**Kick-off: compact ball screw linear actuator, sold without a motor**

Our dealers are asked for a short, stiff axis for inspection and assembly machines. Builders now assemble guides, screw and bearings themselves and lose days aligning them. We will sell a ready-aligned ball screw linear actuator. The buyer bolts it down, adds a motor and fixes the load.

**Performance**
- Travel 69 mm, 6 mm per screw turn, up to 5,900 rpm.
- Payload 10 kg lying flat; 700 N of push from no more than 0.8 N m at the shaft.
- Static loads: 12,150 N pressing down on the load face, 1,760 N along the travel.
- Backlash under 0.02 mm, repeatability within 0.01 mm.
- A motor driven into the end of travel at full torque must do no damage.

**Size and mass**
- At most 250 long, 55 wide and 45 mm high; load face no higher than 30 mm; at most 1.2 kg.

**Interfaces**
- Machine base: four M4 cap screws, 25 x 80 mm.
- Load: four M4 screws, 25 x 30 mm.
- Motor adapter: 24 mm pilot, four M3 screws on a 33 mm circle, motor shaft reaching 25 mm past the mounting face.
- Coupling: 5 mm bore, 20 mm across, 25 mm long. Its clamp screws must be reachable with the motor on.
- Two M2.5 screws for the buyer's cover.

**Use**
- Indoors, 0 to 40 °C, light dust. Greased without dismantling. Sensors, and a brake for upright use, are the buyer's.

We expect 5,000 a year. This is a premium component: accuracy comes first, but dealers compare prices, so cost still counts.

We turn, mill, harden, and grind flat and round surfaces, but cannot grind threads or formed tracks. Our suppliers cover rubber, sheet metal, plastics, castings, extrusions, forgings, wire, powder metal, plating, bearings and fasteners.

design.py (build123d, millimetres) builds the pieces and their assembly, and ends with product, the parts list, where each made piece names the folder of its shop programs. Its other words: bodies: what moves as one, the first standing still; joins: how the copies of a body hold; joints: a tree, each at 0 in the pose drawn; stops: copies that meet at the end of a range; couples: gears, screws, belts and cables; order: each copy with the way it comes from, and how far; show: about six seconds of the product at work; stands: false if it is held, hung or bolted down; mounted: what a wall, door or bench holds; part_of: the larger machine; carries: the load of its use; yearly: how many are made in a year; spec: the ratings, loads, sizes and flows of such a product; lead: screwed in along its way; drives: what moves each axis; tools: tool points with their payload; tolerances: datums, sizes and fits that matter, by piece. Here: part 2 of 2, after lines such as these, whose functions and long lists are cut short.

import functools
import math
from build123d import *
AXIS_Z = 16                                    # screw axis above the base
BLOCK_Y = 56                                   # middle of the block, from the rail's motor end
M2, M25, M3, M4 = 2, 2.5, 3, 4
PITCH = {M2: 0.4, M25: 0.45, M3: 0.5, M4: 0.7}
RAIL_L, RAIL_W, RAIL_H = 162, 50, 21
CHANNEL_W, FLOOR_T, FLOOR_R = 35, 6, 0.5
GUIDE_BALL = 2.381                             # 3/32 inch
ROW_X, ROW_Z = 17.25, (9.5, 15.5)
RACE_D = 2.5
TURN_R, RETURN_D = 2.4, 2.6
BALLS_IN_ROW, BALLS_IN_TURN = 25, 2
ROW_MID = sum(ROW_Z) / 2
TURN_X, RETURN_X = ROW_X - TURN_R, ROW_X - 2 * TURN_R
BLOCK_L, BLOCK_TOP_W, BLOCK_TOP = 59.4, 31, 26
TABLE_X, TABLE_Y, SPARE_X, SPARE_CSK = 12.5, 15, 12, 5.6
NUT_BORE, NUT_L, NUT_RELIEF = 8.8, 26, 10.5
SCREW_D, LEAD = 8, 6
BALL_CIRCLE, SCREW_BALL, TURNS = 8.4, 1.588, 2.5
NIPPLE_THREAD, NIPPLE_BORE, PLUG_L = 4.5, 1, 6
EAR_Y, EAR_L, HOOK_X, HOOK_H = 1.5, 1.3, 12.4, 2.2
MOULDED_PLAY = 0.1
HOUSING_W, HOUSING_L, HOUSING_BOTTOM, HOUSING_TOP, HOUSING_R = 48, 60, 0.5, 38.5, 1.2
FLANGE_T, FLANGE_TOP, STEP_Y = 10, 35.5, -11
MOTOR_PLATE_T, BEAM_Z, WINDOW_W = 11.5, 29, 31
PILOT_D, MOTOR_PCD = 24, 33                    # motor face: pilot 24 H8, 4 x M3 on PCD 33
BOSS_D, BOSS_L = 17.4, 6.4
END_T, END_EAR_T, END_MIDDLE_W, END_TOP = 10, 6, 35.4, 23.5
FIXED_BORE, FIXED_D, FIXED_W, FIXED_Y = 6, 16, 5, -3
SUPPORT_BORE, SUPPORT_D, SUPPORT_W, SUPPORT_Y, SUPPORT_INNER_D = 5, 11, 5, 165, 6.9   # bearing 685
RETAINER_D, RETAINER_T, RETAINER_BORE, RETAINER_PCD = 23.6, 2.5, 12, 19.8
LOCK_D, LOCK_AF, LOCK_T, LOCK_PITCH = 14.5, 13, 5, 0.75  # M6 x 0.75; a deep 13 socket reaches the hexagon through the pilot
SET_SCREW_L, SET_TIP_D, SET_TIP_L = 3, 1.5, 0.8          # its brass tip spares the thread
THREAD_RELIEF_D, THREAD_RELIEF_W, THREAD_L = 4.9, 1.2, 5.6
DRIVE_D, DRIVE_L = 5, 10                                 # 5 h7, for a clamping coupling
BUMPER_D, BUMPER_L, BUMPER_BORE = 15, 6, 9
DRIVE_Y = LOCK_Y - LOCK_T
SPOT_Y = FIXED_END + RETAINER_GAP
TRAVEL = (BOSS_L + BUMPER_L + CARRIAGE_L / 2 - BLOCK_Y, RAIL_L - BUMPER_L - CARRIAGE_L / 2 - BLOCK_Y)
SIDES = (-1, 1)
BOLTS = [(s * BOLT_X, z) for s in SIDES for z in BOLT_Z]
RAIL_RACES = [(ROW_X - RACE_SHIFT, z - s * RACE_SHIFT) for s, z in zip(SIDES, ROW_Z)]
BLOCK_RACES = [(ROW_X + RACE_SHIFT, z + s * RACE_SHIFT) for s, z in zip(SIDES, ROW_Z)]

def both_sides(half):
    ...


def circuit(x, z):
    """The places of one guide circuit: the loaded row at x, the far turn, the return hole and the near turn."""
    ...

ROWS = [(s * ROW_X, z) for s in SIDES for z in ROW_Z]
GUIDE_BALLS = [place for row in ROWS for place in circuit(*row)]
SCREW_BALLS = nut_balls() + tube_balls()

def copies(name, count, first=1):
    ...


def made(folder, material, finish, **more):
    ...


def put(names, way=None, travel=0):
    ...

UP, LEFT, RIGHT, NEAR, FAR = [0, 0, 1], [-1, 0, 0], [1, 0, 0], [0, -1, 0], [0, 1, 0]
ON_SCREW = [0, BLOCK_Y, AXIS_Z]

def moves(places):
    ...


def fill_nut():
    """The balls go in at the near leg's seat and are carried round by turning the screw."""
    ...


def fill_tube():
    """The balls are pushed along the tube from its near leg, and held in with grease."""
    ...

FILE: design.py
def fill_guide():
    """Each ball snaps in past the middle of the springy retainer and is pushed on, half of them either way round the closed circuit."""
    count, middle, steps = 2 * (BALLS_IN_ROW + BALLS_IN_TURN), BALLS_IN_ROW // 2, []
    for n, (x, z) in enumerate(ROWS):
        side, up, places = math.copysign(1, x), math.copysign(1, z - ROW_MID), circuit(x, z)
        for way, entry, ahead in zip(SIDES, (middle - 1, middle), (middle, BALLS_IN_ROW - middle)):
            turn = [Vector(side * (TURN_X + TURN_R * math.cos(a)), way * (BLOCK_L / 2 + TURN_R * math.sin(a)), z)
                    for a in (math.pi * j / 2 / (BALLS_IN_TURN + 1) for j in range(2 * (BALLS_IN_TURN + 1), -1, -1))]
            for k in reversed(range(count // 2)):
                index, passed = (entry + way * k) % count, min(max(2 * (k + 1 - ahead), 0), len(turn))
                pushed = moves([places[index], *turn[len(turn) - passed:], places[entry]]) if k else []
                path = pushed + [[side * 0.9, 0, up * 0.3], [side * 2, 0, up * 2]]
                steps.append({"put": [f"Guide ball-{n * count + index + 1}"], "path": path})
    return steps


def cap_group(number, inward):
    """The turn guides are set in grease."""
    return {"group": f"cap {number}", "steps": [put(f"End cap-{number}"), put(copies("Turn guide", 2, 2 * number - 1), inward, 6)]}


def bolt_groups(housing, first_washer, inward):
    """Each housing screw carries its washer."""
    return [{"group": f"{housing} screw {k + 1}", "steps": [put(screw), put(f"Spring washer-{first_washer + k}", inward, 18)]}
            for k, screw in enumerate(copies(f"{housing} screw with thread lock", 4))]


FIXED_BEARING = "angular contact ball bearing 6 x 16 x 5, matched face-to-face pair, P5"

product = {
    "name": "Ball screw linear actuator, a bare axis sold without motor: U rail 50 x 26, 6 mm lead",
    "yearly": 5000,
    "pieces": {
        # Drawn C55 channel, bought straightened and with its inner walls induction hardened to 58-62 HRC; its raceways are bright
        "Rail": made("rail", "hardened shaft steel", "steel", inside="blackened steel"),
        "Block": made("block", "case-hardening steel 16MnCr5", "steel"),
        "Ball screw shaft": made("screw_shaft", "hardened shaft steel", "steel", threads=[
            {"male": True, "d": FIXED_BORE, "pitch": LOCK_PITCH, "from": [0, 0, DRIVE_Y], "to": [0, 0, DRIVE_Y + THREAD_L]}]),
        "Motor housing": made("motor_housing", "aluminium A356", "black paint"),   # motor face and bores are cut bright after painting
        "End housing": made("end_housing", "aluminium A356", "black paint"),
        "Bearing retainer": made("bearing_retainer", "steel C45", "blackened steel"),
        "Collar": made("collar", "steel C45", "blackened steel"),
        "Lock nut": made("lock_nut", "steel C45", "blackened steel", threads=[
            {"male": False, "d": FIXED_BORE, "pitch": LOCK_PITCH, "from": [0, 0, 0], "to": [0, 0, LOCK_T]}]),
        "Bumper": made("bumper", "TPU", "black rubber"),
        "Return tube": made("return_tube", "stainless steel 420", "stainless steel"),
        "Tube clamp": made("tube_clamp", "stainless steel 304", "steel"),
        "End cap": made("end_cap", "acetal (POM)", "black plastic"),
        "Turn guide": made("turn_guide", "acetal (POM)", "black plastic"),
        "Side seal": made("side_seal", "acetal (POM)", "black plastic"),
        "Ball retainer": made("ball_retainer", "stainless spring steel 301", "stainless steel", flexible=True),   # bows 0.6 as a ball snaps in
        "Seal plate": made("seal_plate", "steel DC01", "blackened steel"),
        "End seal": made("end_seal", "rubber NBR", "black rubber"),
        "Label": made("label", "PET", "white plastic"),
        # Both balls are grade 10, stocked in gauges 0.002 apart to 0.04 either side of the size; one gauge fills a guide, one a nut
        "Guide ball": {"bought": f"BALL {GUIDE_BALL}"},
        "Screw ball": {"bought": f"BALL {SCREW_BALL}"},
        "Fixed bearing outer ring": {"bought": FIXED_BEARING, "material": "bearing steel 100Cr6", "finish": "steel", "grams": 3.2},
        "Fixed bearing inner ring": {"bought": FIXED_BEARING, "material": "bearing steel 100Cr6", "finish": "steel", "grams": 1.4},
        "Support bearing outer ring": {"bought": "BEARING 685"},
        "Support bearing inner ring": {"bought": "BEARING 685"},
        "Retaining ring": {"bought": "DIN6799 3.2"},
        "Spring washer": {"bought": "split washer DIN 7980 M3, captive on its screw", "material": "steel", "finish": "nickel", "grams": 0.13},
        "Motor housing screw with thread lock": {"bought": "ISO4762 M3x16", "finish": "nickel"},
        "End housing screw with thread lock": {"bought": "ISO4762 M3x12", "finish": "nickel"},
        "Retainer screw with thread lock": {"bought": "ISO4762 M2x8", "finish": "blackened steel"},
        "End cap screw with thread lock": {"bought": "ISO7045 M2x10", "finish": "blackened steel"},
        "Set screw with thread lock": {"bought": f"socket set screw M3x{SET_SCREW_L} with brass tip", "material": "steel", "finish": "blackened steel", "grams": 0.15,
                                       "threads": [{"male": True, "d": M3, "pitch": PITCH[M3], "from": [0, 0, 0], "to": [0, 0, -SET_SCREW_L]}]},
        "Grease plug": {"bought": f"ISO4026 M3x{PLUG_L}"},
        "Clamp screw with thread lock": {"bought": "pan head screw JIS B 1111 M2x3", "material": "steel", "finish": "blackened steel", "grams": 0.15,
                                         "threads": [{"male": True, "d": M2, "pitch": PITCH[M2], "from": [0, 0, 0], "to": [0, 0, -3]}]},
        "Grease nipple": {"bought": "straight grease nipple M3", "material": "brass", "finish": "brass", "grams": 0.8,
                          "threads": [{"male": True, "d": M3, "pitch": PITCH[M3], "from": [0, 0, 0], "to": [0, 0, -NIPPLE_THREAD]}]},
    },
    "bodies": {
        "frame": ["Rail-1"],
        "screw": ["Ball screw shaft-1", *copies("Fixed bearing inner ring", 2), "Support bearing inner ring-1", "Retaining ring-1",
                  "Collar-1", "Lock nut-1", "Set screw with thread lock-1"],
        "carriage": ["Block-1", "Return tube-1", "Tube clamp-1", *copies("Clamp screw with thread lock", 2), *copies("End cap", 2),
                     *copies("Turn guide", 4), *copies("Ball retainer", 2), *copies("Side seal", 2), *copies("Seal plate", 2),
                     *copies("End seal", 2), *copies("End cap screw with thread lock", 4), "Grease nipple-1", "Grease plug-1",
                     *copies("Guide ball", len(GUIDE_BALLS)), *copies("Screw ball", len(SCREW_BALLS))],
    },
    "joins": [*[[cap, "Block-1", "press"] for cap in copies("End cap", 2)], ["Label-1", "Rail-1", "glue"],
              ["Bumper-1", "Motor housing-1", "snap"], ["Bumper-2", "End housing-1", "snap"],
              *[[f"End seal-{k}", f"Seal plate-{k}", "overmould"] for k in (1, 2)]],
    "joints": [
        {"name": "screw", "type": "hinge", "on": "frame", "moves": "screw", "at": ON_SCREW, "axis": NEAR, "range": [t * 360 / LEAD for t in TRAVEL]},
        {"name": "travel", "type": "slide", "on": "frame", "moves": "carriage", "at": ON_SCREW, "axis": FAR, "range": list(TRAVEL)},
    ],
    "couples": [{"follows": "travel", "drive": "screw", "ratio": LEAD / 360, "between": ["Screw ball-22", "Ball screw shaft-1"]}],
    "stops": [{"joint": "travel", "at": TRAVEL[0], "between": ["End seal-1", "Bumper-1"]},
              {"joint": "travel", "at": TRAVEL[1], "between": ["End seal-2", "Bumper-2"]}],
    "drives": [],   # a bare axis: the buyer fits motor, coupling and sensors, so it has no cables or boards either
    "tools": [{"on": "Block-1", "at": [0, BLOCK_Y, BLOCK_TOP], "payload_kg": 10}],
    "order": [
        {"group": "filled tube", "steps": [put("Return tube-1"), *fill_tube()]},
        cap_group(1, FAR), cap_group(2, NEAR), *bolt_groups("Motor housing", 1, FAR), *bolt_groups("End housing", 5, NEAR),
        *[{"group": f"seal {k}", "steps": [put(f"Seal plate-{k}"), put(f"End seal-{k}", way, 5)]} for k, way in ((1, NEAR), (2, FAR))],
        {"group": "carriage and screw", "steps": [
            put("Block-1"), put("@cap 2", FAR, 6),
            *[{"put": [f"Side seal-{k}"], "path": [[0, MOULDED_PLAY - EAR_Y, 0], [side * 10, 0, 0]]} for k, side in enumerate(SIDES, 1)],
            put("@cap 1", NEAR, 10), put("Ball retainer-1", LEFT, 15), put("Ball retainer-2", RIGHT, 15),
            put("@seal 1", NEAR, 5), put(copies("End cap screw with thread lock", 2), NEAR, 15), put("Grease nipple-1", NEAR, 10),
            put("@seal 2", FAR, 5), put(copies("End cap screw with thread lock", 2, 3), FAR, 15), put("Grease plug-1", FAR, 10),
            # Rail and block are gauged over balls, and the gauge is picked that gives 0 to 0.004 of preload
            *fill_guide(),
            # Likewise screw and nut, for 0.005 to 0.015 of backlash
            {"put": ["Ball screw shaft-1"], "path": [[0, -27 * LEAD, 0]], "lead": LEAD, "at": ON_SCREW},
            *fill_nut(), put("@filled tube", UP, 12), put("Tube clamp-1", UP, 8), put(copies("Clamp screw with thread lock", 2), UP, 8)]},
        # The retainer's screws are tightened crosswise to 0.25 N m, which clamps the pair with 2.5 kN
        {"group": "fixed end", "steps": [
            put("Motor housing-1"), *[put([f"Fixed bearing outer ring-{k}", f"Fixed bearing inner ring-{k}"], NEAR, 65) for k in (1, 2)],
            put("Bearing retainer-1", NEAR, 55), put(copies("Retainer screw with thread lock", 4), NEAR, 60), put("Bumper-1", FAR, 8)]},
        put("Rail-1"), put("@carriage and screw", NEAR, 177), put("@fixed end", NEAR, 50),
        # Each housing floats 0.2 on its screws: the block is run to that end, where the nut centres the bearing, and only then are they tightened
        *[{"put": [f"@Motor housing screw {k}"], "path": [[0, -18, 0], [math.copysign(10, x), 0, 0]]} for k, (x, _) in enumerate(BOLTS, 1)],
        # The lock nut takes 2 N m, against a spanner on the shaft's flats
        put("Collar-1", NEAR, 55), put("Lock nut-1", NEAR, 50), put("Set screw with thread lock-1", UP, 25),
        put("Bumper-2", FAR, 20), put(["Support bearing outer ring-1", "Support bearing inner ring-1"], FAR, 10), put("Retaining ring-1", LEFT, 10),
        put("End housing-1", FAR, 15), *[put(f"@End housing screw {k}", FAR, 15) for k in range(1, 5)], put("Label-1", LEFT, 5),
    ],
    "show": [{"move": {"screw": TRAVEL[1] * 360 / LEAD}, "seconds": 2.5}, {"move": {"screw": TRAVEL[0] * 360 / LEAD}, "seconds": 2.5},
             {"move": {"screw": 0}, "seconds": 1}],
    "stands": False, "mounted": ["Rail-1"], "part_of": "inspection or assembly machine",
    "tolerances": {
        # Raceways: parallel to base and reference side within 0.005 along the rail
        "Rail": {"general": "ISO 2768-mK", "datums": [[0, RAIL_L / 2, 0], [-RAIL_W / 2, RAIL_L / 2, ROW_Z[1]], [0, 0, FLOOR_T / 2]], "features": [
            *[{"at": [x, RAIL_L / 2, z], "d": RACE_D, "position": 0.04, "ra": 0.4} for x, z in both_sides(RAIL_RACES)],
            {"at": [0, RAIL_L, FLOOR_T / 2], "place": 0.1}]},
        "Block": {"general": "ISO 2768-mK", "datums": [[TABLE_X, BLOCK_L / 2 - 2, BLOCK_TOP], [ROW_X, 0, ROW_MID], [0, BLOCK_L / 2, ROW_Z[0]]], "features": [
            *[{"at": [x, 0, z], "d": RACE_D, "position": 0.05, "ra": 0.4} for x, z in both_sides(BLOCK_RACES)],
            {"at": [0, 0, AXIS_Z], "d": NUT_BORE, "position": 0.05}]},
        "Motor housing": {"general": "ISO 2768-mK", "datums": [[BOSS_D, 0, AXIS_Z], [FIXED_D / 2, FIXED_Y - FIXED_W, AXIS_Z]], "features": [
            {"at": [FIXED_D / 2, FIXED_Y - FIXED_W, AXIS_Z], "size": "H7", "ra": 0.8},
            {"at": [PILOT_D / 2, MOTOR_PLATE_T / 2 - HOUSING_L, AXIS_Z], "size": "H8", "position": 0.03},
            {"at": [FIXED_D / 2 - 1, FIXED_Y, AXIS_Z], "place": 0.05}, {"at": [RETAINER_PCD / 2, SPOT_Y, AXIS_Z], "place": 0.05},
            *[{"at": [x, -FLANGE_T / 2, z], "position": 0.1} for x, z in BOLTS]]},
        "End housing": {"general": "ISO 2768-mK", "datums": [[BUMPER_D, 0, AXIS_Z], [SUPPORT_D / 2, END_T / 2, AXIS_Z]], "features": [
            {"at": [SUPPORT_D / 2, END_T / 2, AXIS_Z], "size": "H7", "ra": 0.8}, *[{"at": [x, END_EAR_T / 2, z], "position": 0.1} for x, z in BOLTS]]},
        # Ball groove: run-out to the journals 0.02, lead error 0.05 in 300 (ISO 3408 class 7)
        "Ball screw shaft": {"general": "ISO 2768-fH", "features": [
            {"at": [DRIVE_D / 2, 0, DRIVE_Y - DRIVE_L / 2], "size": "h7"}, {"at": [FIXED_BORE / 2, 0, FIXED_Y - FIXED_W], "size": "h6", "ra": 0.4},
            {"at": [SUPPORT_BORE / 2, 0, SUPPORT_Y + SUPPORT_W / 2], "size": "h6", "ra": 0.4}]},
    },
    "carries": [{"on": ["Block-1"], "newtons": 100}],
    "spec": {
        "size": [HOUSING_L + RAIL_L + END_T, RAIL_W, HOUSING_TOP], "grams": 1130, "rpm": 5900,
        "mates": [["Motor housing-1", f"PCD {MOTOR_PCD}"], ["Block-1", "M4"]],
        # No motor is sold with it: "rated" is the most that the buyer's motor may give
        "work": [{"drive": "screw", "by": "motor", "out": "travel", "travel": 69, "newtons": 700, "rated": 800}],
        # Static ratings of the guide and of the fixed bearings, and the most that the shaft end may be given
        "loads": [{"on": "Block-1", "newtons": 12150, "way": [0, 0, -1], "at": [0, BLOCK_Y, BLOCK_TOP]},
                  {"on": "Block-1", "newtons": 1760, "way": FAR, "at": ON_SCREW}, {"joint": "screw", "newton_metres": 0.8}],
    },
}
